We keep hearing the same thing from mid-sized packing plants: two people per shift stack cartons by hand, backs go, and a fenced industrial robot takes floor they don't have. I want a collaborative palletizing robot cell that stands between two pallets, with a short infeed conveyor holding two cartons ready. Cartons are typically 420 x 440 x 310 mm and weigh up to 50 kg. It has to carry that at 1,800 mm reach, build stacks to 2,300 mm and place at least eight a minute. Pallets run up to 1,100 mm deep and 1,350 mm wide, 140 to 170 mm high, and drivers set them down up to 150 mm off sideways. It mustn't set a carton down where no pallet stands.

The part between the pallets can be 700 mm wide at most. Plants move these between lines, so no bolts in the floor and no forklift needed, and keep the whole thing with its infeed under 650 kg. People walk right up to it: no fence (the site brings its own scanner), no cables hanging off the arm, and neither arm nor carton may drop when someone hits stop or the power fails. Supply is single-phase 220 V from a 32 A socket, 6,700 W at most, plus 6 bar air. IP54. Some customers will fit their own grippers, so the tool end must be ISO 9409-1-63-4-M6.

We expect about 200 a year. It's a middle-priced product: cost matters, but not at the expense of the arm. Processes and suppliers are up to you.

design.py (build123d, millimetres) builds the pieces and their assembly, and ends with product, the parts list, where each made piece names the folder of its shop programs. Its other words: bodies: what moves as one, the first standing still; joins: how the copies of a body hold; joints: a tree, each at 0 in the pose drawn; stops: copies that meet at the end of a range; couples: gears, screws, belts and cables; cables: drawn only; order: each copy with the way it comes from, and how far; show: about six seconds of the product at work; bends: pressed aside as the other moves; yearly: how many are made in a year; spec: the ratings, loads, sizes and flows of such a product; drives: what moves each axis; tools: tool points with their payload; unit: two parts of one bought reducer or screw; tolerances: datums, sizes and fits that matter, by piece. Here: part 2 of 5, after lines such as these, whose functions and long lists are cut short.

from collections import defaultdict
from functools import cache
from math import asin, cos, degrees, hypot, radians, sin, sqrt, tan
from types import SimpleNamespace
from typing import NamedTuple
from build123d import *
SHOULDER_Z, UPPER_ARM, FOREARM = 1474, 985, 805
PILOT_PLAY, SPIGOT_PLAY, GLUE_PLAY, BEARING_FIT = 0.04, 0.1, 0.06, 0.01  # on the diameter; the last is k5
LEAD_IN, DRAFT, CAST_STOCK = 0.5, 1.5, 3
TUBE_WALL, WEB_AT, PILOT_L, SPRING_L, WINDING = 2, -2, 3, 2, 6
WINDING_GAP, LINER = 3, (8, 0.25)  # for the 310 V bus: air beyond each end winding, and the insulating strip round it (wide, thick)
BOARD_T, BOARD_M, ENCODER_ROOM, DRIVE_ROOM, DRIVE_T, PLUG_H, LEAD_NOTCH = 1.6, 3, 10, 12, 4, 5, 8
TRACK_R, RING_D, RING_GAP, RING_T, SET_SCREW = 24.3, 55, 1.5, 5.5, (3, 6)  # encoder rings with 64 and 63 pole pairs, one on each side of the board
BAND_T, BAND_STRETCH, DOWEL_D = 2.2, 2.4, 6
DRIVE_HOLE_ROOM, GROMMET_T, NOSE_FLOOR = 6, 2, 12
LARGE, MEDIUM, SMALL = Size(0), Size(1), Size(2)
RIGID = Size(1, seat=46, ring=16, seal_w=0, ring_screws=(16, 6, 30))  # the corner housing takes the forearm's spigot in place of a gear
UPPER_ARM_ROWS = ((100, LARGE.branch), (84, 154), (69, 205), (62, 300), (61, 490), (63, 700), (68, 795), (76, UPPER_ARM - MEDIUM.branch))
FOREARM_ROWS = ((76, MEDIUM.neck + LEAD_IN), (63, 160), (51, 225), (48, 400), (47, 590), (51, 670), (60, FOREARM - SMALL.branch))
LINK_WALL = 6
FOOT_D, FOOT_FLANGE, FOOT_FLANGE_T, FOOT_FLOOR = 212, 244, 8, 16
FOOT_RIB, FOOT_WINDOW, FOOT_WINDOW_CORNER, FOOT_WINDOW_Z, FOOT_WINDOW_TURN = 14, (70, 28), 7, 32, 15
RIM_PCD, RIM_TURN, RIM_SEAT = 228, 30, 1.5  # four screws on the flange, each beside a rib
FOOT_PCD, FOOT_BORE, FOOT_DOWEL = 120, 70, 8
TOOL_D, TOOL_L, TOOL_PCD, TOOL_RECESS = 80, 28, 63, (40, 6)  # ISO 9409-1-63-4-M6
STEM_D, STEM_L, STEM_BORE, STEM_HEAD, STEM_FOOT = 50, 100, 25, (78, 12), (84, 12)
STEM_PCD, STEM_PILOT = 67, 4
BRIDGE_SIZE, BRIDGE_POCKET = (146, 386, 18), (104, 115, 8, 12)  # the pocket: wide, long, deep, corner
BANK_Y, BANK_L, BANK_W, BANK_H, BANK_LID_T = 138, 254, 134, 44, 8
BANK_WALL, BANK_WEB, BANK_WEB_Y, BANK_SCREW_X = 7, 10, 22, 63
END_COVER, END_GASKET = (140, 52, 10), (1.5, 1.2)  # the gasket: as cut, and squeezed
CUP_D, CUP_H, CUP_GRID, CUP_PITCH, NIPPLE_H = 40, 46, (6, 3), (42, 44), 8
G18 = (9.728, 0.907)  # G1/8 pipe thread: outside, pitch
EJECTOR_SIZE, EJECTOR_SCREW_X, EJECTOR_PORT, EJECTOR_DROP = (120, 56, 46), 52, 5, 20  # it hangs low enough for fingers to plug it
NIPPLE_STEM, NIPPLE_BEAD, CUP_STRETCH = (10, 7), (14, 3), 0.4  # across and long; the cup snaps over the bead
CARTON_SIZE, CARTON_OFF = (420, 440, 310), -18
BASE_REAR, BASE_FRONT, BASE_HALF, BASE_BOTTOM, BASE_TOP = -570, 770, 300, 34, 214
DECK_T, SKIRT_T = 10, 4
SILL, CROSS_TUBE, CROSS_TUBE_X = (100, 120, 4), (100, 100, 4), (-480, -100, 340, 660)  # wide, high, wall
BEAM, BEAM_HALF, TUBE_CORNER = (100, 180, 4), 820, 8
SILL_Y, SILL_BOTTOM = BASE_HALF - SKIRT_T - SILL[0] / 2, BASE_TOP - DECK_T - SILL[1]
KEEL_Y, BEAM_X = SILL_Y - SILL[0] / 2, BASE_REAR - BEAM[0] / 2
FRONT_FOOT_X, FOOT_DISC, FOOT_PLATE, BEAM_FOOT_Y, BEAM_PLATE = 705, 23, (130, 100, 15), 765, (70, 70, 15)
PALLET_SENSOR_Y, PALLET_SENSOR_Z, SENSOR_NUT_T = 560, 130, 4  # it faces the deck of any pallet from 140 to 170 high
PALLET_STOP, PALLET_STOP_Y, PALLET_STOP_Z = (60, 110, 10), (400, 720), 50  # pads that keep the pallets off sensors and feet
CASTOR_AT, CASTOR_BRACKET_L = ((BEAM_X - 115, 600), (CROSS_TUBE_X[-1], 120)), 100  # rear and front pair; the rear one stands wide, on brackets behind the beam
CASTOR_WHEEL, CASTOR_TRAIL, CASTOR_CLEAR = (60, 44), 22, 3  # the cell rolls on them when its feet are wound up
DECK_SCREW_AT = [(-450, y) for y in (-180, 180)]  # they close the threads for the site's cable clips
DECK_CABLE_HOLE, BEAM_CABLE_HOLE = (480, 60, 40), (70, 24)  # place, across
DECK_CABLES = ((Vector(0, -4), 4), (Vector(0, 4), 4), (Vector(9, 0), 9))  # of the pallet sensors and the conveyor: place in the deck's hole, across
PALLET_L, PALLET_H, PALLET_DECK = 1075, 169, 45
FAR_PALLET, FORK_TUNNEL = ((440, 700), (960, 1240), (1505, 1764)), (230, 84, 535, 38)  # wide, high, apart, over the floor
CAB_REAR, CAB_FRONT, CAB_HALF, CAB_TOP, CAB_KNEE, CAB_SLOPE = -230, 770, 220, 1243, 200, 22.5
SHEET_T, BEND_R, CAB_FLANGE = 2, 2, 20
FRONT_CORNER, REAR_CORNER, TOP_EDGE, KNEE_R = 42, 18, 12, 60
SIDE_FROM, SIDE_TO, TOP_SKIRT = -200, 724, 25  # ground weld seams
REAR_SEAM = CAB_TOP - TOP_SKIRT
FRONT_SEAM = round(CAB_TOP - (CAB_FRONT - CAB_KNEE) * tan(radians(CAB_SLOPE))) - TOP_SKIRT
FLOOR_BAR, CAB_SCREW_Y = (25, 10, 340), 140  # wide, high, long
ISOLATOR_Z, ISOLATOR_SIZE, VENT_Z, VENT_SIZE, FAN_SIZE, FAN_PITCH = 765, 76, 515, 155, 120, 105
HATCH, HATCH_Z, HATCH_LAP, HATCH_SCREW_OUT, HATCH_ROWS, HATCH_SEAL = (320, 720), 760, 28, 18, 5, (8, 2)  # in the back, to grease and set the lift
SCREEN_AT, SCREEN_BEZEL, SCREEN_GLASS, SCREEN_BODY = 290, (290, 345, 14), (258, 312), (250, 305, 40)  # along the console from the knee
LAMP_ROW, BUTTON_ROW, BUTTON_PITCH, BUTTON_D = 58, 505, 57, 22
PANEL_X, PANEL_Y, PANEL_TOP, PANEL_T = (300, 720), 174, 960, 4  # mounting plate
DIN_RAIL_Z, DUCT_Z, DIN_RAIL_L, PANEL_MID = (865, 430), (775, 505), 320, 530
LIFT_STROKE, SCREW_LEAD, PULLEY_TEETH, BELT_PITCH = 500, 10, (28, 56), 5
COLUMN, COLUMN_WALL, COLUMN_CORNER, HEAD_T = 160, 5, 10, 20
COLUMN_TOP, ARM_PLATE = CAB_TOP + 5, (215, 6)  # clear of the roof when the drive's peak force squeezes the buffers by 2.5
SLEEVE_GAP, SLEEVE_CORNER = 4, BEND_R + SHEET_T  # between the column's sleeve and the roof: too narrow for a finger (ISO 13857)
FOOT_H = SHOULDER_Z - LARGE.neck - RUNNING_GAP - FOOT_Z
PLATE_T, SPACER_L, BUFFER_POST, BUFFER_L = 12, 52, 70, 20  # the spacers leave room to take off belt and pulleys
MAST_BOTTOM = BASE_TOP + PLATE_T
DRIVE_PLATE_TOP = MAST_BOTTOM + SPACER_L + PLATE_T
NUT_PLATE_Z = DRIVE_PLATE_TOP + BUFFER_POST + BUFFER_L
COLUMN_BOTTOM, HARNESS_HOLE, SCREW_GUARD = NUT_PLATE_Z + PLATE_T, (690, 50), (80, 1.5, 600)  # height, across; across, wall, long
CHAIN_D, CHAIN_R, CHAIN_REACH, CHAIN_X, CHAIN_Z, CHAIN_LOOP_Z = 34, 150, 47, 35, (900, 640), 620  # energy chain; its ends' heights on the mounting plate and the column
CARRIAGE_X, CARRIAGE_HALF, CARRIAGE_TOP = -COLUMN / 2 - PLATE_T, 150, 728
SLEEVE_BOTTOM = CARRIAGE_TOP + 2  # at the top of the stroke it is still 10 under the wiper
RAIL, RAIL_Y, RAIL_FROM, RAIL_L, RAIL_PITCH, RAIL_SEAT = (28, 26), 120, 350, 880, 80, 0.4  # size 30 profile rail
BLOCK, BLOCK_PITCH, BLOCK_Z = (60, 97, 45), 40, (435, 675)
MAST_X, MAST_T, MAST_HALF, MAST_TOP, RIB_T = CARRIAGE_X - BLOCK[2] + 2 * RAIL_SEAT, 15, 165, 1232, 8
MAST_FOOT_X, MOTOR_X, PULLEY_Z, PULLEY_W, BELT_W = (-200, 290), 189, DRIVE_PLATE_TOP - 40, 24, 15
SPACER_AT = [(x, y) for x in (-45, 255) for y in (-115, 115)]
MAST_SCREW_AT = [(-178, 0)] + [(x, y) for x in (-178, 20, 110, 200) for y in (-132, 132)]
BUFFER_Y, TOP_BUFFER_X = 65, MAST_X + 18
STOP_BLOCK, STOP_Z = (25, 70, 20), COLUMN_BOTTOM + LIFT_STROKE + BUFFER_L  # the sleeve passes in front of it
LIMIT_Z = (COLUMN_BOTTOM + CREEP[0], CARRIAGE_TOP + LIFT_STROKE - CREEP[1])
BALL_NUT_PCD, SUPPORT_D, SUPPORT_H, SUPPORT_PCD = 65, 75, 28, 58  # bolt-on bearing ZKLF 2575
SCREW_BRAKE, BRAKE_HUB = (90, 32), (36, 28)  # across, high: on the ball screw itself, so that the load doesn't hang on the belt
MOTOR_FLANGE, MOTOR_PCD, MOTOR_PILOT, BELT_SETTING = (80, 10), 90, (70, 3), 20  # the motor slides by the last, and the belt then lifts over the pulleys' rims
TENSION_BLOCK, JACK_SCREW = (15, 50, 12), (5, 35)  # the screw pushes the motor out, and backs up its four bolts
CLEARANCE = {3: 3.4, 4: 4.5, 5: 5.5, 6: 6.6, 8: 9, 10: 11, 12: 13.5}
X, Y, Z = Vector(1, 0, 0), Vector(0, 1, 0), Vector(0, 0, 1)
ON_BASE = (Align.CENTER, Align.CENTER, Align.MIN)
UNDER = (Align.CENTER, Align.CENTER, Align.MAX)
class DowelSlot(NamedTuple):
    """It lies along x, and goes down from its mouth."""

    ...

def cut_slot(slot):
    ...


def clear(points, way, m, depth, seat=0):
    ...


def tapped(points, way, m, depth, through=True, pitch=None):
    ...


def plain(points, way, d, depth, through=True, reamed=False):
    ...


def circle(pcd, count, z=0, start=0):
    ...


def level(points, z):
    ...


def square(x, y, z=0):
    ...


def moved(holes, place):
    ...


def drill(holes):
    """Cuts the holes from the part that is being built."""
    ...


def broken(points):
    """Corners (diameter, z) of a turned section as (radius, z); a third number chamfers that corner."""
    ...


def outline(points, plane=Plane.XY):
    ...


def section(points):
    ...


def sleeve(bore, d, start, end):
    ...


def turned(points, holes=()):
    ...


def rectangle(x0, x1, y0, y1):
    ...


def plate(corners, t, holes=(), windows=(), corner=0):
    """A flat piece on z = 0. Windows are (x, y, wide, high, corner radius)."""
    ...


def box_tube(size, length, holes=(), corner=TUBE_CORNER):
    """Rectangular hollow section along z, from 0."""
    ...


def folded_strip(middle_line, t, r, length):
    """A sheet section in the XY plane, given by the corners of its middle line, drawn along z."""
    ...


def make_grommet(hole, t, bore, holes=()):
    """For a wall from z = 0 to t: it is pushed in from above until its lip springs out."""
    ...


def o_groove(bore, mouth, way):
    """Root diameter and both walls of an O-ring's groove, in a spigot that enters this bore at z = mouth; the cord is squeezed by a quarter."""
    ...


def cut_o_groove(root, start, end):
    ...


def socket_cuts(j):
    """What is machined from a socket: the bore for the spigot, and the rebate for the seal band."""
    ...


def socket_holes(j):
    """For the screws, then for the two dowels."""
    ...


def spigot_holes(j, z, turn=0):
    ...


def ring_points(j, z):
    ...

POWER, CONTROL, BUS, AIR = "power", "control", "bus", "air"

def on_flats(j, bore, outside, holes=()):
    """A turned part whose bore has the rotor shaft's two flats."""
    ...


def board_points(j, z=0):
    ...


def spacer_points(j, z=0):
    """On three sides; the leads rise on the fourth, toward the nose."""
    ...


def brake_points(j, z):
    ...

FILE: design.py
def make_stator(drive):
    j = drive.size
    d, start, end, bore = j.stator_d - GLUE_PLAY, j.stator_at, j.stator_at + drive.stack, drive.air_gap_d + 3
    return turned([(drive.air_gap_d, start), (bore, start), (bore, start - WINDING, 2), (d - 6, start - WINDING, 1), (d - 6, start), (d, start), (d, end), (d - 3, end),
                   (d - 3, end + WINDING, 1), (bore, end + WINDING, 2), (bore, end), (drive.air_gap_d, end)])


def make_winding_liner(bore):
    """Rolled into the casing's bore, round an end winding."""
    wide, t = LINER
    return turned(sleeve(bore - 2 * t, bore, 0, wide))


def make_rotor(drive):
    j = drive.size
    return turned(sleeve(j.rotor_seat_d + GLUE_PLAY, drive.air_gap_d - 1.2, j.stator_at, j.stator_at + drive.stack))


def raceway(bore, d, w, play):
    middle, balls, edge = (bore + d) / 2 + play, (bore + 3 * d) / 4 + play, w / 4 - play / 2
    return [(middle, 0), (middle, edge), (balls, edge), (balls, w - edge), (middle, w - edge), (middle, w)]


@cache
def make_bearing_inner(bore, bearing):
    """With its row of balls."""
    _, d, w = bearing
    return turned([(bore, w), (bore, 0), *raceway(bore, d, w, -0.05)])


@cache
def make_bearing_outer(bore, bearing):
    _, d, w = bearing
    return turned([(d, w), (d, 0), *raceway(bore, d, w, 0.05)])


@cache
def make_wave_spring(j):
    """Drawn as the room that it fills; 3.5 free."""
    return turned(sleeve((j.shaft_d + j.bearing_d) / 2 + 0.5, j.bearing_d - 0.2, 0, SPRING_L))


def brake_holes(j):
    return clear(brake_points(j, j.brake_back), -Z, j.brake_screws[1], j.brake_l, seat=4)


@cache
def make_brake(j):
    bore, room, front = j.shaft_d + 2, j.brake_pcd - 5, j.shield_back
    return turned([(bore, front), (j.brake_d, front), (j.brake_d, j.brake_back), (bore, j.brake_back), (bore, front + 8.2), (room, front + 8.2), (room, front + 1.8), (bore, front + 1.8)], brake_holes(j))


@cache
def make_brake_disc(j):
    return on_flats(j, j.shaft_d - 1, [(j.brake_pcd - 6, j.shield_back + 2), (j.brake_pcd - 6, j.shield_back + 8)])


def motor_ring_d(j):
    return max(RING_D, j.shaft_d + 10)


def motor_ring_thread(j):
    return tapped([(motor_ring_d(j) / 2, 0, (j.brake_back + 1 + j.shaft_end) / 2)], -X, SET_SCREW[0], (motor_ring_d(j) - j.flats) / 2)


@cache
def make_motor_encoder(j):
    """A cap on the shaft's end, which shuts the tail bearing in; a set screw holds it on a flat."""
    d, bore, lip, start, top = motor_ring_d(j), j.shaft_d - 2, j.tail_bearing[1] - 3, j.brake_back + 1, j.board_at - RING_GAP
    return turned([(bore, start, 0.3), (d, start), (d, top), (lip, top), (lip, j.shaft_end), (bore, j.shaft_end)], motor_ring_thread(j))


def output_ring_thread(j):
    return tapped([(0, RING_D / 2, j.output_ring_at + RING_T / 2)], -Y, SET_SCREW[0], (RING_D - j.journal_d) / 2 + 0.2)


@cache
def make_output_encoder(j):
    return turned(sleeve(j.journal_d, RING_D, j.output_ring_at, j.output_ring_at + RING_T), output_ring_thread(j))


@cache
def make_shaft_seal(j):
    """Drawn as fitted: free, its jacket is larger than the seat and its lip smaller than the land."""
    return turned([(j.mouth_d, 1), (j.mouth_d, j.seal_w + 1), (j.mouth_d - 4, j.seal_w + 1), (j.mouth_d - 4, 3), (j.land_d + 4, 3), (j.land_d + 4, j.seal_w), (j.land_d, j.seal_w), (j.land_d, j.seal_w - 2), (j.land_d + 2, 1)])


BOARD_HOLE = 3.2


def board_outline(j):
    """A ring, notched for the servo drive's spacers."""
    with BuildSketch() as board:
        Circle(j.board_d / 2)
        Circle(j.tube_d / 2 + 1, mode=Mode.SUBTRACT)
        for p in spacer_points(j):
            SlotCenterPoint(p * 1.5, p, j.spacer_d + 2, mode=Mode.SUBTRACT)
    return board.sketch


@cache
def make_encoder_board(j):
    with BuildPart() as board:
        extrude(board_outline(j), BOARD_T)
        drill(plain(board_points(j), Z, BOARD_HOLE, BOARD_T))
    return board.part


def drive_spacer_section(j):
    bore, length = CLEARANCE[j.drive_screws[1]], j.drive_at - j.shield_back
    return [(bore, 0), (j.spacer_d, 0, LEAD_IN), (j.spacer_d, length, LEAD_IN), (bore, length)]


@cache
def make_drive_spacer(j):
    return turned(drive_spacer_section(j))


# Keyed sockets, all on the drive's top: part of its radius, and angle. A lane has one for the wire tube and one for the branch.
LANE_SOCKETS = {POWER: ((0.85, 26), (0.75, 325)), CONTROL: ((0.85, 160), (0.75, 210)), BUS: ((0.85, 138), (0.6, 240))}
LEAD_SOCKETS = {"brake": (0.85, 58), "motor": (0.8, 90), "encoder": (0.85, 116)}


def drive_socket(j, part, angle):
    return Vector(part * j.board_d / 2, 0, DRIVE_T + PLUG_H).rotate(Axis.Z, angle)


def drive_holes(j):
    return clear(spacer_points(j, DRIVE_T), -Z, j.drive_screws[1], DRIVE_T)


@cache
def make_servo_drive(j):
    """Its board and power stage lie on an aluminium base."""
    r = j.board_d / 2
    with BuildPart() as drive:
        with BuildSketch():
            Circle(r + 2)
            Circle((j.tube_d + DRIVE_HOLE_ROOM) / 2, mode=Mode.SUBTRACT)
        extrude(amount=DRIVE_T)
        for part, angle in [*sum(LANE_SOCKETS.values(), ()), *LEAD_SOCKETS.values()]:
            with Locations(Pos(drive_socket(j, part, angle)) * Rot(0, 0, angle)):
                Box(9, 9, PLUG_H, align=UNDER)
        with Locations(*[drive_socket(j, 0.62, angle) for angle in (0, 290)]):  # bus capacitors
            Cylinder(0.1 * r, PLUG_H, align=UNDER)
        drill(drive_holes(j))
    return drive.part


# ================================================================ arm tubes, foot
def flared(rows, start, end):
    """A half section whose side runs through rows (radius, z) with a wide blend at each, closed by the corners before and after it."""
    legs = [Vector(b) - Vector(a) for a, b in zip(rows, rows[1:])]
    with BuildSketch(Plane.XZ) as sketch:
        with BuildLine():
            tip = Polyline((0, start[0][1]), *start, rows[0]) @ 1
            for corner, before, after in zip(rows[1:], legs, legs[1:]):
                lead = 0.45 * min(before.length, after.length)
                straight = Line(tip, Vector(corner) - before.normalized() * lead)
                tip = TangentArc(straight @ 1, Vector(corner) + after.normalized() * lead, tangent=before) @ 1
            Line(tip, rows[-1])
            Polyline(rows[-1], *end, (0, end[-1][1]), (0, start[0][1]))
        make_face()
    return sketch.sketch


def link_room(rows, bores, tips):
    """The core of a tube: an even wall that runs out into the bores of its two spigots."""
    inside = [(bores[0] / 2, rows[0][1] + 8), *[(min(r - LINK_WALL - 1 * (k == 0), max(bores) / 2 - 1), z) for k, (r, z) in enumerate(rows[1:-1])], (bores[1] / 2, rows[-1][1] - 8)]
    return flared(inside, [(bores[0] / 2, tips[0])], [(bores[1] / 2, tips[1])])


def spigot(d, root, tip):
    return broken([(d - SPIGOT_PLAY, root), (d - SPIGOT_PLAY, tip, 1), (d - 4, tip)])[:-1]


class Link(NamedTuple):
    rows: tuple
    spigots: tuple  # diameters at the two ends
    bores: tuple
    tips: tuple
    grooves: tuple


UPPER_LINK = Link(UPPER_ARM_ROWS, (LARGE.spigot_d, MEDIUM.spigot_d), (LARGE.spigot_d - 2 * LARGE.rim, MEDIUM.spigot_d - 2 * MEDIUM.rim),
                  (LARGE.branch - LARGE.spigot_l + LEAD_IN, UPPER_ARM - MEDIUM.branch + MEDIUM.spigot_l - LEAD_IN),
                  (o_groove(LARGE.spigot_d, UPPER_ARM_ROWS[0][1], -1), o_groove(MEDIUM.spigot_d, UPPER_ARM_ROWS[-1][1], 1)))
FORE_LINK = Link(FOREARM_ROWS, (RIGID.gear_d, SMALL.spigot_d), (RIGID.shoulder_bore, SMALL.spigot_d - 2 * SMALL.rim),
                 (RIGID.neck - RIGID.seat, FOREARM - SMALL.branch + SMALL.spigot_l - LEAD_IN),
                 (o_groove(RIGID.gear_d, FOREARM_ROWS[0][1], -1), o_groove(SMALL.spigot_d, FOREARM_ROWS[-1][1], 1)))


def link_tube(link, holes):
    with BuildPart() as tube:
        revolve(flared(link.rows, spigot(link.spigots[0], link.rows[0][1], link.tips[0])[::-1], spigot(link.spigots[1], link.rows[-1][1], link.tips[1])), Axis.Z)
        revolve(link_room(link.rows, link.bores, link.tips), Axis.Z, mode=Mode.SUBTRACT)
        for groove in link.grooves:
            cut_o_groove(*groove)
        drill(holes)
    return tube.part


def upper_arm_holes():
    return spigot_holes(LARGE, LARGE.branch - LARGE.spigot_l / 2, 90) + spigot_holes(MEDIUM, UPPER_ARM - MEDIUM.branch + MEDIUM.spigot_l / 2, 90)


def make_upper_arm():
    return link_tube(UPPER_LINK, upper_arm_holes())


def forearm_holes():
    return tapped(ring_points(RIGID, FORE_LINK.tips[0]), Z, RIGID.ring_screws[1], 18, through=False) + spigot_holes(SMALL, FOREARM - SMALL.branch + SMALL.spigot_l / 2, 90)


def make_forearm():
    return link_tube(FORE_LINK, forearm_holes())


FOOT_HOLLOW = (LARGE.spigot_d - 10, LARGE.spigot_d - 18)  # across, at the top and at the floor
FOOT_WINDOW_PLANE = Plane(Vector(0, -FOOT_HOLLOW[1] / 2 + 10, FOOT_WINDOW_Z).rotate(Axis.Z, FOOT_WINDOW_TURN), x_dir=X.rotate(Axis.Z, FOOT_WINDOW_TURN), z_dir=-Y.rotate(Axis.Z, FOOT_WINDOW_TURN))


def foot_points(z):
    return circle(FOOT_PCD, 8, z, 22.5)


FOOT_SLOT = DowelSlot(Vector(FOOT_PCD / 2, 0, FOOT_FLOOR), FOOT_DOWEL, FOOT_FLOOR)


def foot_holes():
    return clear(foot_points(FOOT_FLOOR), -Z, 12, FOOT_FLOOR) + plain([(-FOOT_PCD / 2, 0, FOOT_FLOOR)], -Z, FOOT_DOWEL, FOOT_FLOOR, reamed=True)


def rim_points(z):
    return circle(RIM_PCD, 4, z, RIM_TURN)


def rim_holes():
    return clear(rim_points(FOOT_FLANGE_T), -Z, 6, FOOT_FLANGE_T, seat=RIM_SEAT)


def foot_casting(stock=0):
    """The foot before it is bored, with stock on its top, floor and underside."""
    collar, lean = FOOT_H - LARGE.spigot_l, tan(radians(DRAFT))
    with BuildPart() as foot:
        with BuildSketch(Plane.XY.offset(-stock)):
            Circle(FOOT_FLANGE / 2 + stock * lean)
            Rectangle(ARM_PLATE[0] + 2 * stock * lean, ARM_PLATE[0] + 2 * stock * lean, mode=Mode.INTERSECT)
        extrude(amount=FOOT_FLANGE_T + stock, taper=DRAFT)
        revolve(section([(0, FOOT_FLANGE_T), (FOOT_D, FOOT_FLANGE_T), (LARGE.neck_d + 1, collar), (LARGE.neck_d + 1 - 2 * lean * (LARGE.spigot_l + stock), FOOT_H + stock), (0, FOOT_H + stock)]), Axis.Z)
        for angle in range(45, 360, 90):
            with Locations(Location(circle(FOOT_D - 2, 1, FOOT_FLANGE_T, angle)[0]) * Rot(0, 0, angle) * Rot(0, -10, 0) * Pos(0, 0, -3)):
                Cone(FOOT_RIB, FOOT_RIB / 2, collar - FOOT_FLANGE_T, align=ON_BASE)
        floor = FOOT_FLOOR + stock
        revolve(section([(0, -stock), (FOOT_BORE, -stock), (FOOT_BORE + 2 * lean * (FOOT_FLOOR + 2 * stock), floor), (FOOT_HOLLOW[1], floor), *[(FOOT_HOLLOW[1], floor + CAST_STOCK)] * (not stock),
                         (FOOT_HOLLOW[0], FOOT_H + stock), (0, FOOT_H + stock)]), Axis.Z, mode=Mode.SUBTRACT)
    return foot.part


def make_foot():
    with BuildPart() as foot:
        add(foot_casting())
        add([Pos(0, 0, FOOT_H) * cut for cut in socket_cuts(LARGE)], mode=Mode.SUBTRACT)
        with BuildSketch(FOOT_WINDOW_PLANE):
            RectangleRounded(*FOOT_WINDOW, FOOT_WINDOW_CORNER)
        extrude(amount=FOOT_D / 4, mode=Mode.SUBTRACT)
        drill(foot_holes() + rim_holes() + moved(socket_holes(LARGE), Pos(0, 0, FOOT_H)))
        cut_slot(FOOT_SLOT)
    return foot.part


def make_cable_entry():
    """Rubber entry plate for lines that are added outside the arm."""
    with BuildPart() as entry:
        with BuildSketch(FOOT_WINDOW_PLANE.offset(12)):
            RectangleRounded(FOOT_WINDOW[0] + 0.4, FOOT_WINDOW[1] + 0.4, FOOT_WINDOW_CORNER + 0.2)
        extrude(amount=8)
    return entry.part


# ================================================================ gripper
def stem_section():
    (head, head_t), (foot, foot_t), pilot = STEM_HEAD, STEM_FOOT, TOOL_RECESS[0] - PILOT_PLAY
    return [(STEM_BORE, 0, LEAD_IN), (foot, 0, LEAD_IN), (foot, foot_t, LEAD_IN), (STEM_D, foot_t), (STEM_D, STEM_L - head_t), (head, STEM_L - head_t, LEAD_IN), (head, STEM_L, LEAD_IN),
            (pilot, STEM_L), (pilot, STEM_L + STEM_PILOT, LEAD_IN), (STEM_BORE, STEM_L + STEM_PILOT, LEAD_IN)]


def stem_screw_holes():
    return clear(circle(TOOL_PCD, 4, STEM_L - STEM_HEAD[1], 45), Z, 6, STEM_HEAD[1], seat=6)


def stem_foot_holes():
    """Threads for the bridge, and the holes through which screws and driver reach the head."""
    return tapped(circle(STEM_PCD, 4), Z, 8, STEM_FOOT[1]) + plain(circle(TOOL_PCD, 4, 0, 45), Z, 11, STEM_FOOT[1])


STEM_SLOT = DowelSlot(Vector(TOOL_PCD / 2, 0, STEM_L), DOWEL_D, 6)


def make_stem():
    with BuildPart() as stem:
        revolve(section(stem_section()), Axis.Z)
        drill(stem_screw_holes() + stem_foot_holes())
        cut_slot(STEM_SLOT)
    return stem.part


BANK_SCREW_AT = [(x, y) for x in (-BANK_SCREW_X, BANK_SCREW_X) for y in (-BANK_WEB_Y, BANK_WEB_Y)]
BRIDGE_POCKET_Y = BRIDGE_SIZE[1] / 2 - BRIDGE_POCKET[1] / 2 - 18


def bridge_holes():
    """For the banks from above, for the stem and the ejector from below, and for the hose."""
    t = BRIDGE_SIZE[2]
    return {"bank": clear([(x, y + side * BANK_Y, t) for side in (-1, 1) for x, y in BANK_SCREW_AT], -Z, 6, t, seat=7),
            "ejector": tapped(circle(2 * EJECTOR_SCREW_X, 2), Z, 5, 12, through=False),
            "stem": clear(circle(STEM_PCD, 4), Z, 8, t, seat=9),
            "hose": plain([(0, 0, t)], -Z, STEM_BORE, t)}


def make_bridge():
    with BuildPart() as bridge:
        Box(*BRIDGE_SIZE, align=ON_BASE)
        with BuildSketch(Plane.XY.offset(BRIDGE_SIZE[2])):
            with GridLocations(0, 2 * BRIDGE_POCKET_Y, 1, 2):
                RectangleRounded(*BRIDGE_POCKET[:2], BRIDGE_POCKET[3])
        extrude(amount=-BRIDGE_POCKET[2], mode=Mode.SUBTRACT)
        drill(sum(bridge_holes().values(), []))
    return bridge.part


@cache
def make_bank_lid():
    return plate(rectangle(-BANK_L / 2, BANK_L / 2, -END_COVER[0] / 2, END_COVER[0] / 2), BANK_LID_T, clear(level(BANK_SCREW_AT, 0), Z, 6, BANK_LID_T))


def manifold_outline():
    """(y, z) round the extrusion, with a groove along each side."""
    side = [(BANK_W / 2, 0), (BANK_W / 2, 24), (BANK_W / 2 - 3, 24), (BANK_W / 2 - 3, 30), (BANK_W / 2, 30), (BANK_W / 2, BANK_H)]
    return side + [(-y, z) for y, z in side[::-1]]

def manifold_chambers():
    inner, outer = BANK_WEB_Y - BANK_WEB / 2, BANK_WEB_Y + BANK_WEB / 2
    return [rectangle(y0, y1, BANK_WALL + 1, BANK_H - BANK_WALL) for y0, y1 in ((BANK_WALL - BANK_W / 2, -outer), (-inner, inner), (outer, BANK_W / 2 - BANK_WALL))]


def cup_points():
    return [place.position for place in GridLocations(*CUP_PITCH, *CUP_GRID).local_locations]


BANK_PORT = Vector(98, BANK_W / 2, 16)  # beyond the ejector's end, so that a bent tube reaches it


def manifold_holes():
    ends = [h for side in (-1, 1) for h in tapped([(side * BANK_L / 2, y, BANK_H / 2) for y in (-BANK_WEB_Y, BANK_WEB_Y)], -X * side, 5, 14, through=False)]
    passage = plain([BANK_PORT - Y * BANK_WALL], -Y, 8.5, BANK_W / 2 + BANK_WEB_Y)  # joins the three chambers
    return (tapped(cup_points(), Z, G18[0], BANK_WALL + 1, pitch=G18[1]) + tapped(level(BANK_SCREW_AT, BANK_H), -Z, 6, 14, through=False) + ends
            + tapped([BANK_PORT], -Y, G18[0], BANK_WALL, pitch=G18[1]) + passage)


@cache
def make_manifold():
    with BuildPart() as manifold:
        with BuildSketch(Plane.YZ):
            add(outline(manifold_outline()))
            for chamber in manifold_chambers():
                add(outline(chamber), mode=Mode.SUBTRACT)
        extrude(amount=BANK_L / 2, both=True)
        drill(manifold_holes())
    return manifold.part


def end_cover_holes():
    return clear([(x, BANK_H / 2, END_COVER[2]) for x in (-BANK_WEB_Y, BANK_WEB_Y)], -Z, 5, END_COVER[2], seat=6)


END_COVER_CORNER = 6


@cache
def make_end_cover():
    wide, high, t = END_COVER
    return plate(rectangle(-wide / 2, wide / 2, 0, high), t, end_cover_holes(), corner=END_COVER_CORNER)


@cache
def make_end_gasket():
    return plate(rectangle(-BANK_W / 2, BANK_W / 2, 0, BANK_H), END_GASKET[0], clear([(x, BANK_H / 2, 0) for x in (-BANK_WEB_Y, BANK_WEB_Y)], Z, 5, END_GASKET[0]))


def nipple_stem(less=0):
    """From the hexagon down, round the bead that carries the cup."""
    (d, long), (bead, high) = NIPPLE_STEM, NIPPLE_BEAD
    end = -NIPPLE_H - long
    return [(d - less, -NIPPLE_H), (d - less, end + high), (bead - less, end + high), (bead - less, end + high - 1), (d - less, end)]


@cache
def make_cup():
    """Bellows with two and a half folds, hanging from z = -NIPPLE_H."""
    folds = [(19, -NIPPLE_H), (20, -15), (CUP_D - 4, -20), (24, -25), (CUP_D, -32), (24, -39), (CUP_D, -CUP_H)]
    return turned(folds + [(d - 5, z) for d, z in folds[:1:-1]] + [(NIPPLE_STEM[0] - CUP_STRETCH, -16)] + nipple_stem(CUP_STRETCH)[::-1])


@cache
def make_nipple():
    stem = nipple_stem()
    with BuildPart() as nipple:
        with BuildSketch():
            RegularPolygon(7, 6, major_radius=False)
        extrude(amount=-NIPPLE_H)
        revolve(section([(0, 7), (G18[0], 7), (G18[0], -NIPPLE_H), *stem, (0, stem[-1][1])]), Axis.Z)
        Cylinder(2, 40, mode=Mode.SUBTRACT)
    return nipple.part


@cache
def make_push_fitting():
    return turned([(6, -6), (G18[0], -6), (G18[0], 0), (15, 0), (15, 16, 1), (8, 16), (8, 2), (6, 2)])


def ejector_holes():
    return clear(circle(2 * EJECTOR_SCREW_X, 2, -EJECTOR_SIZE[2]), Z, 5, EJECTOR_SIZE[2], seat=6)


EJECTOR_INLETS = {AIR: (0, -5, 8), CONTROL: (0, 6, 8)}  # push-in air inlet and M8 socket, on its top


def make_ejector():
    long, wide, high = EJECTOR_SIZE
    with BuildPart() as ejector:
        Box(long, wide, high, align=UNDER)
        with Locations((0, wide / 2, -high / 2)):  # silencer
            Cylinder(14, 32, rotation=(-90, 0, 0), align=ON_BASE)
        with Locations((0, 0, EJECTOR_DROP + BANK_PORT.Z - BANK_H - BANK_LID_T)):  # a push-in vacuum port at each end
            Cylinder(7, long + 2 * EJECTOR_PORT, rotation=(0, 90, 0))
        with Locations(*EJECTOR_INLETS.values()):
            Cylinder(5, 8, align=UNDER)
        drill(ejector_holes())
    return ejector.part


def make_carton():
    with BuildPart() as carton:
        Box(*CARTON_SIZE, align=UNDER)
        with Locations((0, 0, -6)):
            Box(*[size - 12 for size in CARTON_SIZE], align=UNDER, mode=Mode.SUBTRACT)
    return carton.part


def make_pallet(runners):
    """Three runners along x under a closed deck, with two fork tunnels across them; y runs from its first edge."""
    (wide, high, apart, floor), start, end = FORK_TUNNEL, runners[0][0], runners[-1][1]
    with BuildPart() as pallet:
        with BuildSketch(Plane.YZ):
            add(outline(rectangle(0, end - start, PALLET_H - PALLET_DECK, PALLET_H)))
            add([outline(rectangle(a - start, b - start, 0, PALLET_H)) for a, b in runners])
        extrude(amount=PALLET_L / 2, both=True)
        with Locations((0, (end - start) / 2, floor)), GridLocations(apart, 0, 2, 1):
            Box(wide, end - start, high, align=ON_BASE, mode=Mode.SUBTRACT)
    return pallet.part


# ================================================================ base
BASE_L = BASE_FRONT - BASE_REAR
FLOOR_BAR_X = CAB_REAR + SHEET_T + FLOOR_BAR[0] / 2, CAB_FRONT - SHEET_T - FLOOR_BAR[0] / 2
CAB_SCREW_AT = [(x, side * CAB_SCREW_Y) for side in (-1, 1) for x in FLOOR_BAR_X]
PANEL_SCREW_AT = [(x, PANEL_Y - 28) for x in (PANEL_MID - 100, PANEL_MID - 20, PANEL_MID + 60)]


def deck_holes():
    return (tapped(level(MAST_SCREW_AT, DECK_T), -Z, 10, DECK_T) + tapped(level(PANEL_SCREW_AT, DECK_T), -Z, 6, DECK_T)
            + tapped(level(CAB_SCREW_AT, DECK_T), -Z, 8, DECK_T) + tapped(level(DECK_SCREW_AT, DECK_T), -Z, 4, DECK_T) + plain([(*DECK_CABLE_HOLE[:2], DECK_T)], -Z, DECK_CABLE_HOLE[2], DECK_T))


def make_deck():
    return plate(rectangle(BASE_REAR, BASE_FRONT, -BASE_HALF, BASE_HALF), DECK_T, deck_holes())


def make_deck_grommet():
    """Slit; it grips each cable and shuts the cabinet's floor."""
    holes = [h for at, d in DECK_CABLES for h in plain([at - Z * GROMMET_T], Z, d, DECK_T + 2 * GROMMET_T)]
    return make_grommet(DECK_CABLE_HOLE[2], DECK_T, 0, holes)


@cache
def make_skirt():
    """The pallet guide along each side."""
    return plate(rectangle(BASE_REAR, BASE_FRONT, BASE_BOTTOM, BASE_TOP - DECK_T), SKIRT_T)


@cache
def make_keel():
    return plate(rectangle(BASE_REAR, BASE_FRONT - SKIRT_T, BASE_BOTTOM, SILL_BOTTOM + 16), SKIRT_T)


def make_front_plate():
    side = [(KEEL_Y, BASE_BOTTOM), (KEEL_Y, SILL_BOTTOM), (BASE_HALF - SKIRT_T, SILL_BOTTOM), (BASE_HALF - SKIRT_T, BASE_TOP - DECK_T)]
    return plate(side + [(-y, z) for y, z in side[::-1]], SKIRT_T)


SILL_L, CROSS_TUBE_L = BASE_L - SKIRT_T, 2 * KEEL_Y


def sill_holes():
    return plain([(0, -SILL[1] / 2, FRONT_FOOT_X - BASE_REAR)], Y, 22, SILL[2])


@cache
def make_sill():
    return box_tube(SILL, SILL_L, sill_holes())


@cache
def make_cross_tube():
    return box_tube(CROSS_TUBE, CROSS_TUBE_L)


def beam_holes():
    """For the feet below, and for the pallet sensors and their cables in front."""
    wide, high, wall = BEAM
    middle = BASE_BOTTOM + high / 2
    return (plain([(0, -high / 2, BEAM_HALF + y) for y in (-BEAM_FOOT_Y, BEAM_FOOT_Y)], Y, 22, wall) + plain([(wide / 2, BEAM_CABLE_HOLE[0] - middle, BEAM_HALF)], -X, BEAM_CABLE_HOLE[1], wall)
            + tapped([(wide / 2, PALLET_SENSOR_Z - middle, BEAM_HALF + y) for y in (-PALLET_SENSOR_Y, PALLET_SENSOR_Y)], -X, 18, wall, pitch=1))


def make_beam():
    return box_tube(BEAM, 2 * BEAM_HALF, beam_holes())


@cache
def make_beam_plug():
    wide, high, wall = BEAM  # its ribs, which are larger than the tube's bore and bend over, are drawn as one face
    with BuildPart() as plug:
        with BuildSketch():
            RectangleRounded(wide, high, TUBE_CORNER)
        extrude(amount=4)
        with BuildSketch():
            RectangleRounded(wide - 2 * wall + 0.04, high - 2 * wall + 0.04, TUBE_CORNER - wall)
            RectangleRounded(wide - 2 * wall - 5, high - 2 * wall - 5, 2, mode=Mode.SUBTRACT)
        extrude(amount=-15)
    return plug.part


def foot_plate_holes():
    return tapped([(0, 0, 0)], Z, 20, FOOT_PLATE[2])


@cache
def make_foot_plate(size):
    return plate(rectangle(-size[0] / 2, size[0] / 2, -size[1] / 2, size[1] / 2), size[2], foot_plate_holes())


@cache
def make_levelling_foot():
    return turned([(0, 0), (106, 0, 1), (106, 17), (40, FOOT_DISC), (20, FOOT_DISC), (20, 110, 1.5), (0, 110)])


@cache
def make_pallet_stop():
    wide, high, t = PALLET_STOP
    return plate(rectangle(-wide / 2, wide / 2, 0, high), t, corner=3)


CASTOR_TOP = BASE_TOP - DECK_T - CROSS_TUBE[1] - BEAM_PLATE[2]


@cache
def make_castor_bracket():
    """A stub of the cross tubes' section, welded behind the beam over a rear castor."""
    return box_tube(CROSS_TUBE, CASTOR_BRACKET_L)


@cache
def make_castor_swivel():
    """Its M20 stem stands on z = 0."""
    return turned([(0, -14), (30, -14), (30, -10), (24, -10), (24, -6), (60, -6), (60, 0), (20, 0), (20, BEAM_PLATE[2] - 1, 1), (0, BEAM_PLATE[2] - 1)])


@cache
def make_castor():
    """Fork and wheel, drawn as one"""
    (d, wide), top = CASTOR_WHEEL, -6.1
    axle = Vector(-CASTOR_TRAIL, 0, CASTOR_CLEAR + d / 2 - CASTOR_TOP)
    with BuildPart() as castor:
        revolve(section([(24.1, top), (60, top), (60, -18), (0, -18), (0, -14.1), (30.1, -14.1), (30.1, -9.9), (24.1, -9.9)]), Axis.Z)
        for y in (wide / 2 + 4, -wide / 2):
            extrude(outline([(-14, -16), (14, -16), (axle.X + 10, axle.Z - 8), (axle.X - 10, axle.Z - 8)], Plane.XZ.offset(-y)), 4, dir=-Y)
        with Locations(axle):
            Cylinder(d / 2, wide - 4, rotation=(90, 0, 0))
            Cylinder(6, wide + 4, rotation=(90, 0, 0))
    return castor.part


@cache
def make_barrel_sensor(d, length):
    """Threaded all along; it looks up from z = 0."""
    return turned([(0, -length - 8), (d - 5, -length - 8), (d - 5, -length), (d, -length), (d, 0, LEAD_IN), (0, 0)])


# ================================================================ lift
def make_mast_foot():
    return plate(rectangle(*MAST_FOOT_X, -MAST_HALF - 8, MAST_HALF + 8), PLATE_T, mast_foot_holes(), [(70, 0, 330, 180, 30)], corner=10)


def mast_foot_holes():
    return clear(level(MAST_SCREW_AT, PLATE_T), -Z, 10, PLATE_T) + tapped(level(SPACER_AT, PLATE_T), -Z, 10, PLATE_T)


RAIL_SCREW_Z = [RAIL_FROM + RAIL_PITCH * (k + 0.5) for k in range(RAIL_L // RAIL_PITCH)]
RAIL_SEAT_W = RAIL[0] + 4
STOP_SCREW_AT = [(y, STOP_Z + STOP_BLOCK[2] / 2) for y in (-22, 22)]


def mast_rail_holes():
    return tapped([(y, z, MAST_T - RAIL_SEAT) for y in (-RAIL_Y, RAIL_Y) for z in RAIL_SCREW_Z], -Z, 8, MAST_T - RAIL_SEAT)


def mast_stop_holes():
    return clear(level(STOP_SCREW_AT, 0), Z, 8, MAST_T)


def mast_blank():
    return plate(rectangle(-MAST_HALF, MAST_HALF, MAST_BOTTOM, MAST_TOP), MAST_T, windows=[(0, 430, 160, 250, 30), (0, 725, 160, 240, 30), (0, 1065, 160, 230, 30)])


def make_mast_plate():
    with BuildPart() as mast:
        add(mast_blank())
        with BuildSketch(Plane.XY.offset(MAST_T)):
            with GridLocations(2 * RAIL_Y, 0, 2, 1):
                Rectangle(RAIL_SEAT_W, MAST_TOP, align=(Align.CENTER, Align.MIN))
        extrude(amount=-RAIL_SEAT, mode=Mode.SUBTRACT)
        drill(mast_rail_holes() + mast_stop_holes())
    return mast.part


def mast_rib_holes():
    return tapped([(CARRIAGE_X + PLATE_T / 2, z, 0) for z in LIMIT_Z], Z, 12, RIB_T, pitch=1)


@cache
def make_mast_rib():
    return plate([(MAST_X, MAST_BOTTOM), (150, MAST_BOTTOM), (150, MAST_BOTTOM + 40), (-60, MAST_TOP), (MAST_X, MAST_TOP)], RIB_T, mast_rib_holes(), [(10, 370, 110, 170, 25), (-40, 630, 90, 220, 25)])


def rail_holes():
    return clear([(0, z - RAIL_FROM, RAIL[1]) for z in RAIL_SCREW_Z], -Z, 8, RAIL[1], seat=12)


def rail_outline(play=0):
    """Half-width and height round the rail, with its ball grooves."""
    half, high = RAIL[0] / 2 + play, RAIL[1] + play
    side = [(half, 0), (half, 9), (half - 3, 12), (half - 3, 16), (half, 19), (half, high)]
    return outline(side + [(-x, z) for x, z in side[::-1]], Plane.XZ)


@cache
def make_rail():
    with BuildPart() as rail:
        extrude(rail_outline(), RAIL_L, dir=Y)
        drill(rail_holes())
    return rail.part


def block_threads():
    return tapped(square(BLOCK_PITCH, BLOCK_PITCH, BLOCK[2]), -Z, 8, 12)


@cache
def make_rail_block():
    with BuildPart() as block:
        with Locations((0, 0, BLOCK[2])):
            Box(BLOCK[0], BLOCK[1], BLOCK[2] - 6, align=UNDER)
        extrude(rail_outline(0.05), BLOCK[1], both=True, mode=Mode.SUBTRACT)
        drill(block_threads())
    return block.part


def stop_block_holes():
    return tapped([(0, y, STOP_BLOCK[2] / 2) for y, _ in STOP_SCREW_AT], X, 8, 18, through=False)


def make_stop_block():
    deep, wide, t = STOP_BLOCK
    return plate(rectangle(0, deep, -wide / 2, wide / 2), t, stop_block_holes())


@cache
def make_buffer():
    return turned([(0, -10), (8, -10), (8, 0), (30, 0), (30, BUFFER_L, 2), (0, BUFFER_L)])


COLUMN_L = COLUMN_TOP - HEAD_T - COLUMN_BOTTOM


def column_holes():
    face = Vector(CHAIN_X, COLUMN / 2, -COLUMN_BOTTOM)
    return plain([face + Z * HARNESS_HOLE[0]], -Y, HARNESS_HOLE[1], COLUMN_WALL) + tapped([face + Z * (CHAIN_Z[1] + p.Y) for p in chain_screw_points(0)], -Y, 4, COLUMN_WALL)


def make_column():
    return box_tube((COLUMN, COLUMN, COLUMN_WALL), COLUMN_L, column_holes(), COLUMN_CORNER)


def make_screw_guard():
    """It keeps the harness in the column off the ball screw."""
    d, wall, long = SCREW_GUARD
    return turned(sleeve(d - 2 * wall, d, 0, long))


def column_head_holes():
    return tapped(foot_points(HEAD_T), -Z, 12, HEAD_T) + plain(circle(FOOT_PCD, 2, HEAD_T), -Z, FOOT_DOWEL, HEAD_T, reamed=True) + plain([(0, 0, 0)], Z, FOOT_BORE, HEAD_T)


def make_column_head():
    return plate(rectangle(-COLUMN / 2, COLUMN / 2, -COLUMN / 2, COLUMN / 2), HEAD_T, column_head_holes(), corner=COLUMN_CORNER)


def arm_plate_holes():
    t = ARM_PLATE[1]
    return clear(foot_points(0), Z, 12, t) + plain(circle(FOOT_PCD, 2), Z, 10, t) + plain([(0, 0, 0)], Z, FOOT_BORE, t) + tapped(rim_points(t), -Z, 6, t)


def make_arm_plate():
    half = ARM_PLATE[0] / 2
    return plate(rectangle(-half, half, -half, half), ARM_PLATE[1], arm_plate_holes(), corner=SLEEVE_CORNER)


def make_column_sleeve():
    """One of two halves, welded under the arm's plate and ground flush with its edge. They reach into the cabinet over the whole stroke, so that no ledge closes on the roof."""
    half = (ARM_PLATE[0] - SHEET_T) / 2
    return folded_strip([(0, -half), (half, -half), (half, half), (0, half)], SHEET_T, BEND_R, COLUMN_TOP - SLEEVE_BOTTOM)


def nut_plate_holes():
    return tapped(circle(BALL_NUT_PCD, 6) + [(TOP_BUFFER_X, 0, 0)], Z, 8, PLATE_T) + plain([(0, 0, 0)], Z, 50.5, PLATE_T)


def make_nut_plate():
    """Its tongue carries the upper buffer, under the stop block."""
    half, tongue = COLUMN / 2 + 8, MAST_X + 3
    side = [(half, half), (CARRIAGE_X, half), (CARRIAGE_X, 30), (tongue, 30)]
    return plate(side + [(x, -y) for x, y in side[::-1]], PLATE_T, nut_plate_holes(), corner=6)


def carriage_holes():
    return clear([Vector(y, z, PLATE_T) + p for y in (-RAIL_Y, RAIL_Y) for z in BLOCK_Z for p in square(BLOCK_PITCH, BLOCK_PITCH)], -Z, 8, PLATE_T)


BLOCK_SEAT_W = BLOCK[0] + 4


def carriage_blank():
    return plate(rectangle(-CARRIAGE_HALF, CARRIAGE_HALF, COLUMN_BOTTOM, CARRIAGE_TOP), PLATE_T, windows=[(0, 548, 100, 240, 25)], corner=6)


def make_carriage():
    with BuildPart() as carriage:
        add(carriage_blank())
        with BuildSketch():
            with GridLocations(2 * RAIL_Y, 0, 2, 1):
                Rectangle(BLOCK_SEAT_W, CARRIAGE_TOP, align=(Align.CENTER, Align.MIN))
        extrude(amount=RAIL_SEAT, mode=Mode.SUBTRACT)
        drill(carriage_holes())
    return carriage.part


def motor_points(z):
    return circle(MOTOR_PCD, 4, z, 45)


def support_points(z):
    return circle(SUPPORT_PCD, 4, z, 45)


def drive_plate_holes():
    return (clear(level(SPACER_AT, PLATE_T), -Z, 10, PLATE_T) + clear(support_points(PLATE_T), -Z, 6, PLATE_T)
            + tapped(level([(0, -BUFFER_Y), (0, BUFFER_Y)], PLATE_T), -Z, 8, PLATE_T) + plain([(0, 0, 0)], Z, 43, PLATE_T)
            + tapped([p + X * TENSION_X for p in tension_points(PLATE_T)], -Z, 6, PLATE_T))


TENSION_X = MOTOR_X - MOTOR_FLANGE[0] / 2 - BELT_SETTING / 2 - TENSION_BLOCK[0] / 2 - 3


def tension_points(z):
    return level([(0, -16), (0, 16)], z)


def tension_block_holes():
    long, _, t = TENSION_BLOCK
    return clear(tension_points(t), -Z, 6, t) + tapped([(-long / 2, 0, MOTOR_FLANGE[1] / 2)], X, JACK_SCREW[0], long)


def make_tension_block():
    long, wide, t = TENSION_BLOCK
    return plate(rectangle(-long / 2, long / 2, -wide / 2, wide / 2), t, tension_block_holes())


MOTOR_RECESS, MOTOR_RECESS_H = (MOTOR_PILOT[0] + 0.5 + BELT_SETTING, MOTOR_PILOT[0] + 0.5, MOTOR_PILOT[0] / 2), MOTOR_PILOT[1] + 0.5  # long, wide, corner
MOTOR_SLOT, SLOT_WASHER = 8, (6.4, 17, 3)


def drive_plate_blank():
    return plate(rectangle(-70, 280, -135, 135), PLATE_T, drive_plate_holes(), [(MOTOR_X, 0, 66, 52, 25)], corner=10)


def make_drive_plate():
    """The motor slides in its slots, and comes out upward with its pulley on."""
    with BuildPart() as drive_plate:
        add(drive_plate_blank())
        top = Plane((MOTOR_X, 0, PLATE_T))
        with BuildSketch(top):
            RectangleRounded(*MOTOR_RECESS)
        extrude(amount=-MOTOR_RECESS_H, mode=Mode.SUBTRACT)
        with BuildSketch(top):
            with Locations(*motor_points(0)):
                SlotCenterToCenter(BELT_SETTING, MOTOR_SLOT)
        extrude(amount=-PLATE_T, mode=Mode.SUBTRACT)
    return drive_plate.part


@cache
def make_slot_washer():
    return turned(sleeve(*SLOT_WASHER[:2], 0, SLOT_WASHER[2]))


SPACER_TUBE = (25, 7)  # outside, wall


@cache
def make_plate_spacer():
    return turned(sleeve(SPACER_TUBE[0] - 2 * SPACER_TUBE[1], SPACER_TUBE[0], 0, SPACER_L))


SCREW_TOP, KEY = NUT_PLATE_Z + LIFT_STROKE + 95, (6, 6, 20)
LOCK_NUT_Z, PULLEY_BORE, END_WASHER = DRIVE_PLATE_TOP - 14, 19, (28, 3)
SHAFT_END = PULLEY_Z + LEAD_IN  # short of the pulley's face, so that the washer clamps it


def cut_keyway(through=False):
    """DIN 6885, 6 x 6."""
    with Locations((PULLEY_BORE / 2 - 0.5, 0, PULLEY_Z + PULLEY_W / 2)):
        Box(KEY[0] + 0.3 * through, KEY[1], PULLEY_W if through else KEY[2], mode=Mode.SUBTRACT)


def shaft_end_thread():
    return tapped([(0, 0, SHAFT_END)], Z, 6, 16, through=False)


def keyed_shaft(beyond):
    """The pulley's seat with its keyway and end thread, and the section that follows its shoulder."""
    seat, shoulder = PULLEY_BORE - PILOT_PLAY, PULLEY_Z + PULLEY_W
    with BuildPart() as shaft:
        add(turned([(0, SHAFT_END), (seat, SHAFT_END, LEAD_IN), (seat, shoulder), (25, shoulder, LEAD_IN), *beyond, (0, beyond[-1][1])], shaft_end_thread()))
        cut_keyway()
    return shaft.part


def make_end_washer():
    return turned(sleeve(CLEARANCE[6], END_WASHER[0], PULLEY_Z - END_WASHER[1], PULLEY_Z))


def make_ball_screw():
    """Its lock nut draws the support bearing and the brake's hub against the shoulder."""
    shoulder = SCREW_BRAKE_Z + BRAKE_HUB[1]
    with BuildPart() as screw:
        add(keyed_shaft([(25, shoulder), (32, shoulder), (32, SCREW_TOP, 1)]))
        with Locations(BRAKE_KEY_AT):
            Box(*BRAKE_KEY, mode=Mode.SUBTRACT)
    return screw.part


SCREW_BRAKE_Z = DRIVE_PLATE_TOP + SUPPORT_H
BRAKE_KEY, BRAKE_KEY_AT = (7, 8, 20), Pos(12, 0, SCREW_BRAKE_Z + BRAKE_HUB[1] / 2)  # DIN 6885, 8 x 7


def screw_brake_threads():
    return tapped(support_points(0), Z, 6, 12)


def make_screw_brake():
    (d, high), bore = SCREW_BRAKE, BRAKE_HUB[0] + 12
    return turned([(bore, 0), (d, 0, 1), (d, high, 1), (bore, high), (bore, 24.2), (d - 12, 24.2), (d - 12, 17.8), (bore, 17.8)], screw_brake_threads())


def make_screw_brake_disc():
    (hub, high), d = BRAKE_HUB, SCREW_BRAKE[0] - 13
    with BuildPart() as disc:
        revolve(section([(25, 0), (hub, 0), (hub, 18), (d, 18), (d, 24), (hub, 24), (hub, high), (25, high, LEAD_IN)]), Axis.Z)
        with Locations((BRAKE_KEY_AT.position.X, 0, 0)):
            Box(BRAKE_KEY[0] + 0.6, BRAKE_KEY[1], high, align=ON_BASE, mode=Mode.SUBTRACT)
    return disc.part


def ball_nut_holes():
    return clear(circle(BALL_NUT_PCD, 6, -14), Z, 8, 14)


def make_ball_nut():
    return turned([(32.1, -14), (80, -14), (80, 0), (50, 0), (50, 76, 1), (32.1, 76)], ball_nut_holes())


def support_raceway(play):
    ring, balls, edge = 40 + play, 47 + play, 5 - play / 2
    return [(ring, 0), (ring, edge), (balls, edge), (balls, SUPPORT_H - edge), (ring, SUPPORT_H - edge), (ring, SUPPORT_H)]


def make_support_bearing_outer():
    return turned([(SUPPORT_D, SUPPORT_H, LEAD_IN), (SUPPORT_D, 0, LEAD_IN), *support_raceway(0.05)], clear(support_points(0), Z, 6, SUPPORT_H))


def make_support_bearing_inner():
    """With its two rows of balls."""
    return turned([(25, SUPPORT_H), (25, 0), *support_raceway(-0.05)])


def pulley_d(teeth):
    return round(teeth * BELT_PITCH / radians(180) - 1.1, 1)


BELT_Z = PULLEY_Z + 3


def make_pulley(teeth):
    """HTD 5M, drawn at the tips of its teeth."""
    d, top = pulley_d(teeth), BELT_Z + BELT_W + 0.5
    with BuildPart() as pulley:
        revolve(section([(PULLEY_BORE, PULLEY_Z), (d + 6, PULLEY_Z), (d + 6, BELT_Z - 0.5), (d, BELT_Z - 0.5), (d, top), (d + 6, top), (d + 6, top + 1.5), (36, top + 1.5), (36, PULLEY_Z + PULLEY_W), (PULLEY_BORE, PULLEY_Z + PULLEY_W)]), Axis.Z)
        cut_keyway(through=True)
    return pulley.part


@cache
def make_key(size):
    with BuildPart() as key:
        Box(*size)
    return key.part


def belt_loop(first, second, apart):
    """The outline round two wheels of these radii, the second at x = apart."""
    lean = asin((first - second) / apart)
    a, b = (first * sin(lean), first * cos(lean)), (apart + second * sin(lean), second * cos(lean))
    with BuildLine() as loop:
        ThreePointArc(a, (-first, 0), (a[0], -a[1]))
        Line((a[0], -a[1]), (b[0], -b[1]))
        ThreePointArc((b[0], -b[1]), (apart + second, 0), b)
        Line(b, a)
    return loop.wire()


def make_lift_belt():
    small, big = (pulley_d(teeth) / 2 for teeth in PULLEY_TEETH)
    with BuildPart() as belt:
        with BuildSketch():
            add(Face(belt_loop(big + 2, small + 2, MOTOR_X)))
            add(Face(belt_loop(big, small, MOTOR_X)), mode=Mode.SUBTRACT)
        extrude(amount=BELT_W, dir=Z)
    return belt.part


def lift_motor_holes():
    return clear(motor_points(MOTOR_FLANGE[1]), -Z, 6, MOTOR_FLANGE[1])


def make_lift_motor():
    with BuildPart() as motor:
        with BuildSketch():
            RectangleRounded(MOTOR_FLANGE[0], MOTOR_FLANGE[0], 6)
        extrude(amount=MOTOR_FLANGE[1])
        Cylinder(MOTOR_PILOT[0] / 2, MOTOR_PILOT[1], align=UNDER)
        revolve(section([(0, 10), (76, 10), (76, 160), (66, 160), (66, 190, 3), (0, 190)]), Axis.Z)
        with Locations((40, 0, 130), (36, 0, 175)):  # power and encoder sockets
            Box(24, 22, 18)
        drill(lift_motor_holes() + plain([(0, 0, -MOTOR_PILOT[1])], Z, 25.1, 120 + MOTOR_PILOT[1]))
    return motor.part


def make_lift_motor_shaft():
    return keyed_shaft([(25, DRIVE_PLATE_TOP + 119.9)])


# ================================================================ cabinet
CONSOLE = Plane((CAB_KNEE, 0, CAB_TOP), x_dir=X.rotate(Axis.Y, CAB_SLOPE), z_dir=Z.rotate(Axis.Y, CAB_SLOPE))
SEAM_LINE = [(CAB_KNEE - 5, REAR_SEAM), (SIDE_TO, FRONT_SEAM)]
COLUMN_OPENING = ARM_PLATE[0] + 2 * SLEEVE_GAP
BUTTONS = {"Signal lamp": [(LAMP_ROW, side * 2.5 * BUTTON_PITCH) for side in (-1, 1)],
           "Push button": [(LAMP_ROW + side * 20, 0) for side in (-1, 1)] + [(BUTTON_ROW, k * BUTTON_PITCH) for k in (-2.5, -1.5, 0.5, 1.5)],
           "Mode button": [(BUTTON_ROW, -0.5 * BUTTON_PITCH)],
           "Stop button": [(BUTTON_ROW, 2.5 * BUTTON_PITCH)]}


def cabinet_form(inset, bottom):
    """The cabinet's outside from bottom up, or with an inset its inside."""
    slope, top = tan(radians(CAB_SLOPE)), CAB_TOP - inset
    knee, beyond = CAB_KNEE - inset * tan(radians(CAB_SLOPE / 2)), CAB_FRONT + 10
    with BuildPart() as form:
        with BuildSketch(Plane.XY.offset(bottom)) as plan:
            add(outline(rectangle(CAB_REAR + inset, CAB_FRONT - inset, inset - CAB_HALF, CAB_HALF - inset)))
            fillet(plan.vertices().group_by(Axis.X)[-1], FRONT_CORNER - inset)
            fillet(plan.vertices().group_by(Axis.X)[0], REAR_CORNER - inset)
        extrude(amount=CAB_TOP + 10 - bottom)
        with BuildSketch(Plane.XZ) as side:
            add(outline([(CAB_REAR - 10, bottom), (beyond, bottom), (beyond, top - (beyond - knee) * slope), (knee, top), (CAB_REAR - 10, top)]))
            fillet(side.vertices().sort_by_distance((knee, top))[0], KNEE_R - inset)
        extrude(amount=CAB_HALF + 10, both=True, mode=Mode.INTERSECT)
        roof = [edge for face in form.faces() if face.normal_at().Z > 0.5 for edge in face.edges()]
        fillet([edge for edge in roof if roof.count(edge) == 1], TOP_EDGE - inset)
    return form.part

def screen_points(z):
    return square(SCREEN_BODY[0] + 20, SCREEN_BODY[1] + 20, z)


def console_holes():
    """In the console's plane."""
    return plain(level(sum(BUTTONS.values(), []), 0), -Z, BUTTON_D + 0.5, SHEET_T) + clear([p + X * SCREEN_AT for p in screen_points(0)], -Z, 4, SHEET_T)


def top_openings():
    """For the column's sleeve and the screen, seen from above: middle, long, wide, corner."""
    screen = (CONSOLE.location * Pos(SCREEN_AT, 0, -SHEET_T / 2)).position.X
    return [(0, COLUMN_OPENING, COLUMN_OPENING, SLEEVE_CORNER + SLEEVE_GAP), (screen, (SCREEN_BODY[0] + 3) * cos(radians(CAB_SLOPE)), SCREEN_BODY[1] + 2, 3)]


def make_cabinet_top():
    with BuildPart() as top:
        add(cabinet_form(0, FRONT_SEAM))
        add(cabinet_form(SHEET_T, FRONT_SEAM - 1), mode=Mode.SUBTRACT)
        extrude(outline([(CAB_REAR - 1, REAR_SEAM), *SEAM_LINE, (SIDE_TO, FRONT_SEAM - 1), (CAB_REAR - 1, FRONT_SEAM - 1)], Plane.XZ), CAB_HALF + 1, both=True, mode=Mode.SUBTRACT)
        with BuildSketch(Plane.XY.offset(CAB_TOP)):
            for x, long, wide, corner in top_openings():
                with Locations((x, 0)):
                    RectangleRounded(long, wide, corner)
        extrude(amount=FRONT_SEAM - CAB_TOP, mode=Mode.SUBTRACT)
        drill(moved(console_holes(), CONSOLE.location))
    return top.part


WIPER_T, WIPER_LAP = 1, 2


def make_column_wiper():
    """Its window is cut under the sleeve's size; the thin lip bends over, and wipes even where the sleeve stands off centre."""
    half, window = COLUMN_OPENING / 2 + 16, ARM_PLATE[0] - 2 * WIPER_LAP
    return plate(rectangle(-half, half, -half, half), WIPER_T, windows=[(0, 0, window, window, SLEEVE_CORNER - WIPER_LAP)], corner=10)


def end_panel(x, legs, corner, top, holes=()):
    half, x = CAB_HALF - SHEET_T / 2, x + (SHEET_T / 2 if legs > x else -SHEET_T / 2)
    with BuildPart() as panel:
        with Locations((0, 0, BASE_TOP)):
            add(folded_strip([(legs, -half), (x, -half), (x, half), (legs, half)], SHEET_T, corner - SHEET_T, top - BASE_TOP))
        drill(holes)
    return panel.part


def vent_holes():
    """In the frame of a grille, whose z points out of the cabinet."""
    return plain([(0, 0, 0)], -Z, FAN_SIZE - 4, SHEET_T) + clear(square(FAN_PITCH, FAN_PITCH), -Z, 4, SHEET_T)


def isolator_points(z):
    return square(48, 48, z)


def on_front(z):
    return Location(Plane((CAB_FRONT, 0, z), x_dir=Y, z_dir=X))


def on_far_side(at):
    return Location(Plane((at[0], CAB_HALF, at[1]), x_dir=-X, z_dir=Y))


def on_back(at):
    return Location(Plane((CAB_REAR, *at), x_dir=-Y, z_dir=-X))


def make_cabinet_front():
    isolator = plain([(0, 0, 0)], -Z, 14, SHEET_T) + clear(isolator_points(0), -Z, 4, SHEET_T)
    return end_panel(CAB_FRONT, SIDE_TO, FRONT_CORNER, FRONT_SEAM, moved(vent_holes(), on_front(VENT_Z)) + moved(isolator, on_front(ISOLATOR_Z)))


def hatch_points(z):
    """In the hatch's own frame, whose z points out of the cabinet."""
    wide, high = (side + 2 * HATCH_SCREW_OUT for side in HATCH)
    return [Vector(side * wide / 2, high * (k / (HATCH_ROWS - 1) - 0.5), z) for side in (-1, 1) for k in range(HATCH_ROWS)] + level([(0, -high / 2), (0, high / 2)], z)


HATCH_AT, CLINCH_HOLE = on_back((0, HATCH_Z)), 6.4


def make_cabinet_back():
    holes = moved(plain(hatch_points(0), -Z, CLINCH_HOLE, SHEET_T), HATCH_AT)
    for at, d, _ in GLANDS.values():
        holes += moved(plain([(0, 0, 0)], -Z, d + 0.5, SHEET_T), on_back(at))
    with BuildPart() as panel:
        add(end_panel(CAB_REAR, SIDE_FROM, REAR_CORNER, REAR_SEAM, holes))
        with BuildSketch(Plane(HATCH_AT)):
            RectangleRounded(*HATCH, 10)
        extrude(amount=-SHEET_T, mode=Mode.SUBTRACT)
    return panel.part


def make_hatch():
    wide, high = (side / 2 + HATCH_LAP for side in HATCH)
    return plate(rectangle(-wide, wide, -high, high), SHEET_T, clear(hatch_points(0), Z, 5, SHEET_T), corner=10)


def make_hatch_gasket():
    """Drawn as fitted: the screws leave 2 of its 3."""
    with BuildPart() as gasket:
        with BuildSketch():
            RectangleRounded(*(side + 2 * HATCH_LAP - 2 for side in HATCH), 9)
            RectangleRounded(*(side + 2 * HATCH_SEAL[0] for side in HATCH), 10, mode=Mode.SUBTRACT)
        extrude(amount=HATCH_SEAL[1])
        drill(clear(hatch_points(0), Z, 5, HATCH_SEAL[1]))
    return gasket.part


def floor_bar_holes():
    return clear([(0, y, FLOOR_BAR[1]) for y in (-CAB_SCREW_Y, CAB_SCREW_Y)], -Z, 8, FLOOR_BAR[1])


@cache
def make_floor_bar():
    """Welded into each end of the cabinet, for the screws into the deck."""
    wide, high, long = FLOOR_BAR
    return plate(rectangle(-wide / 2, wide / 2, -long / 2, long / 2), high, floor_bar_holes())
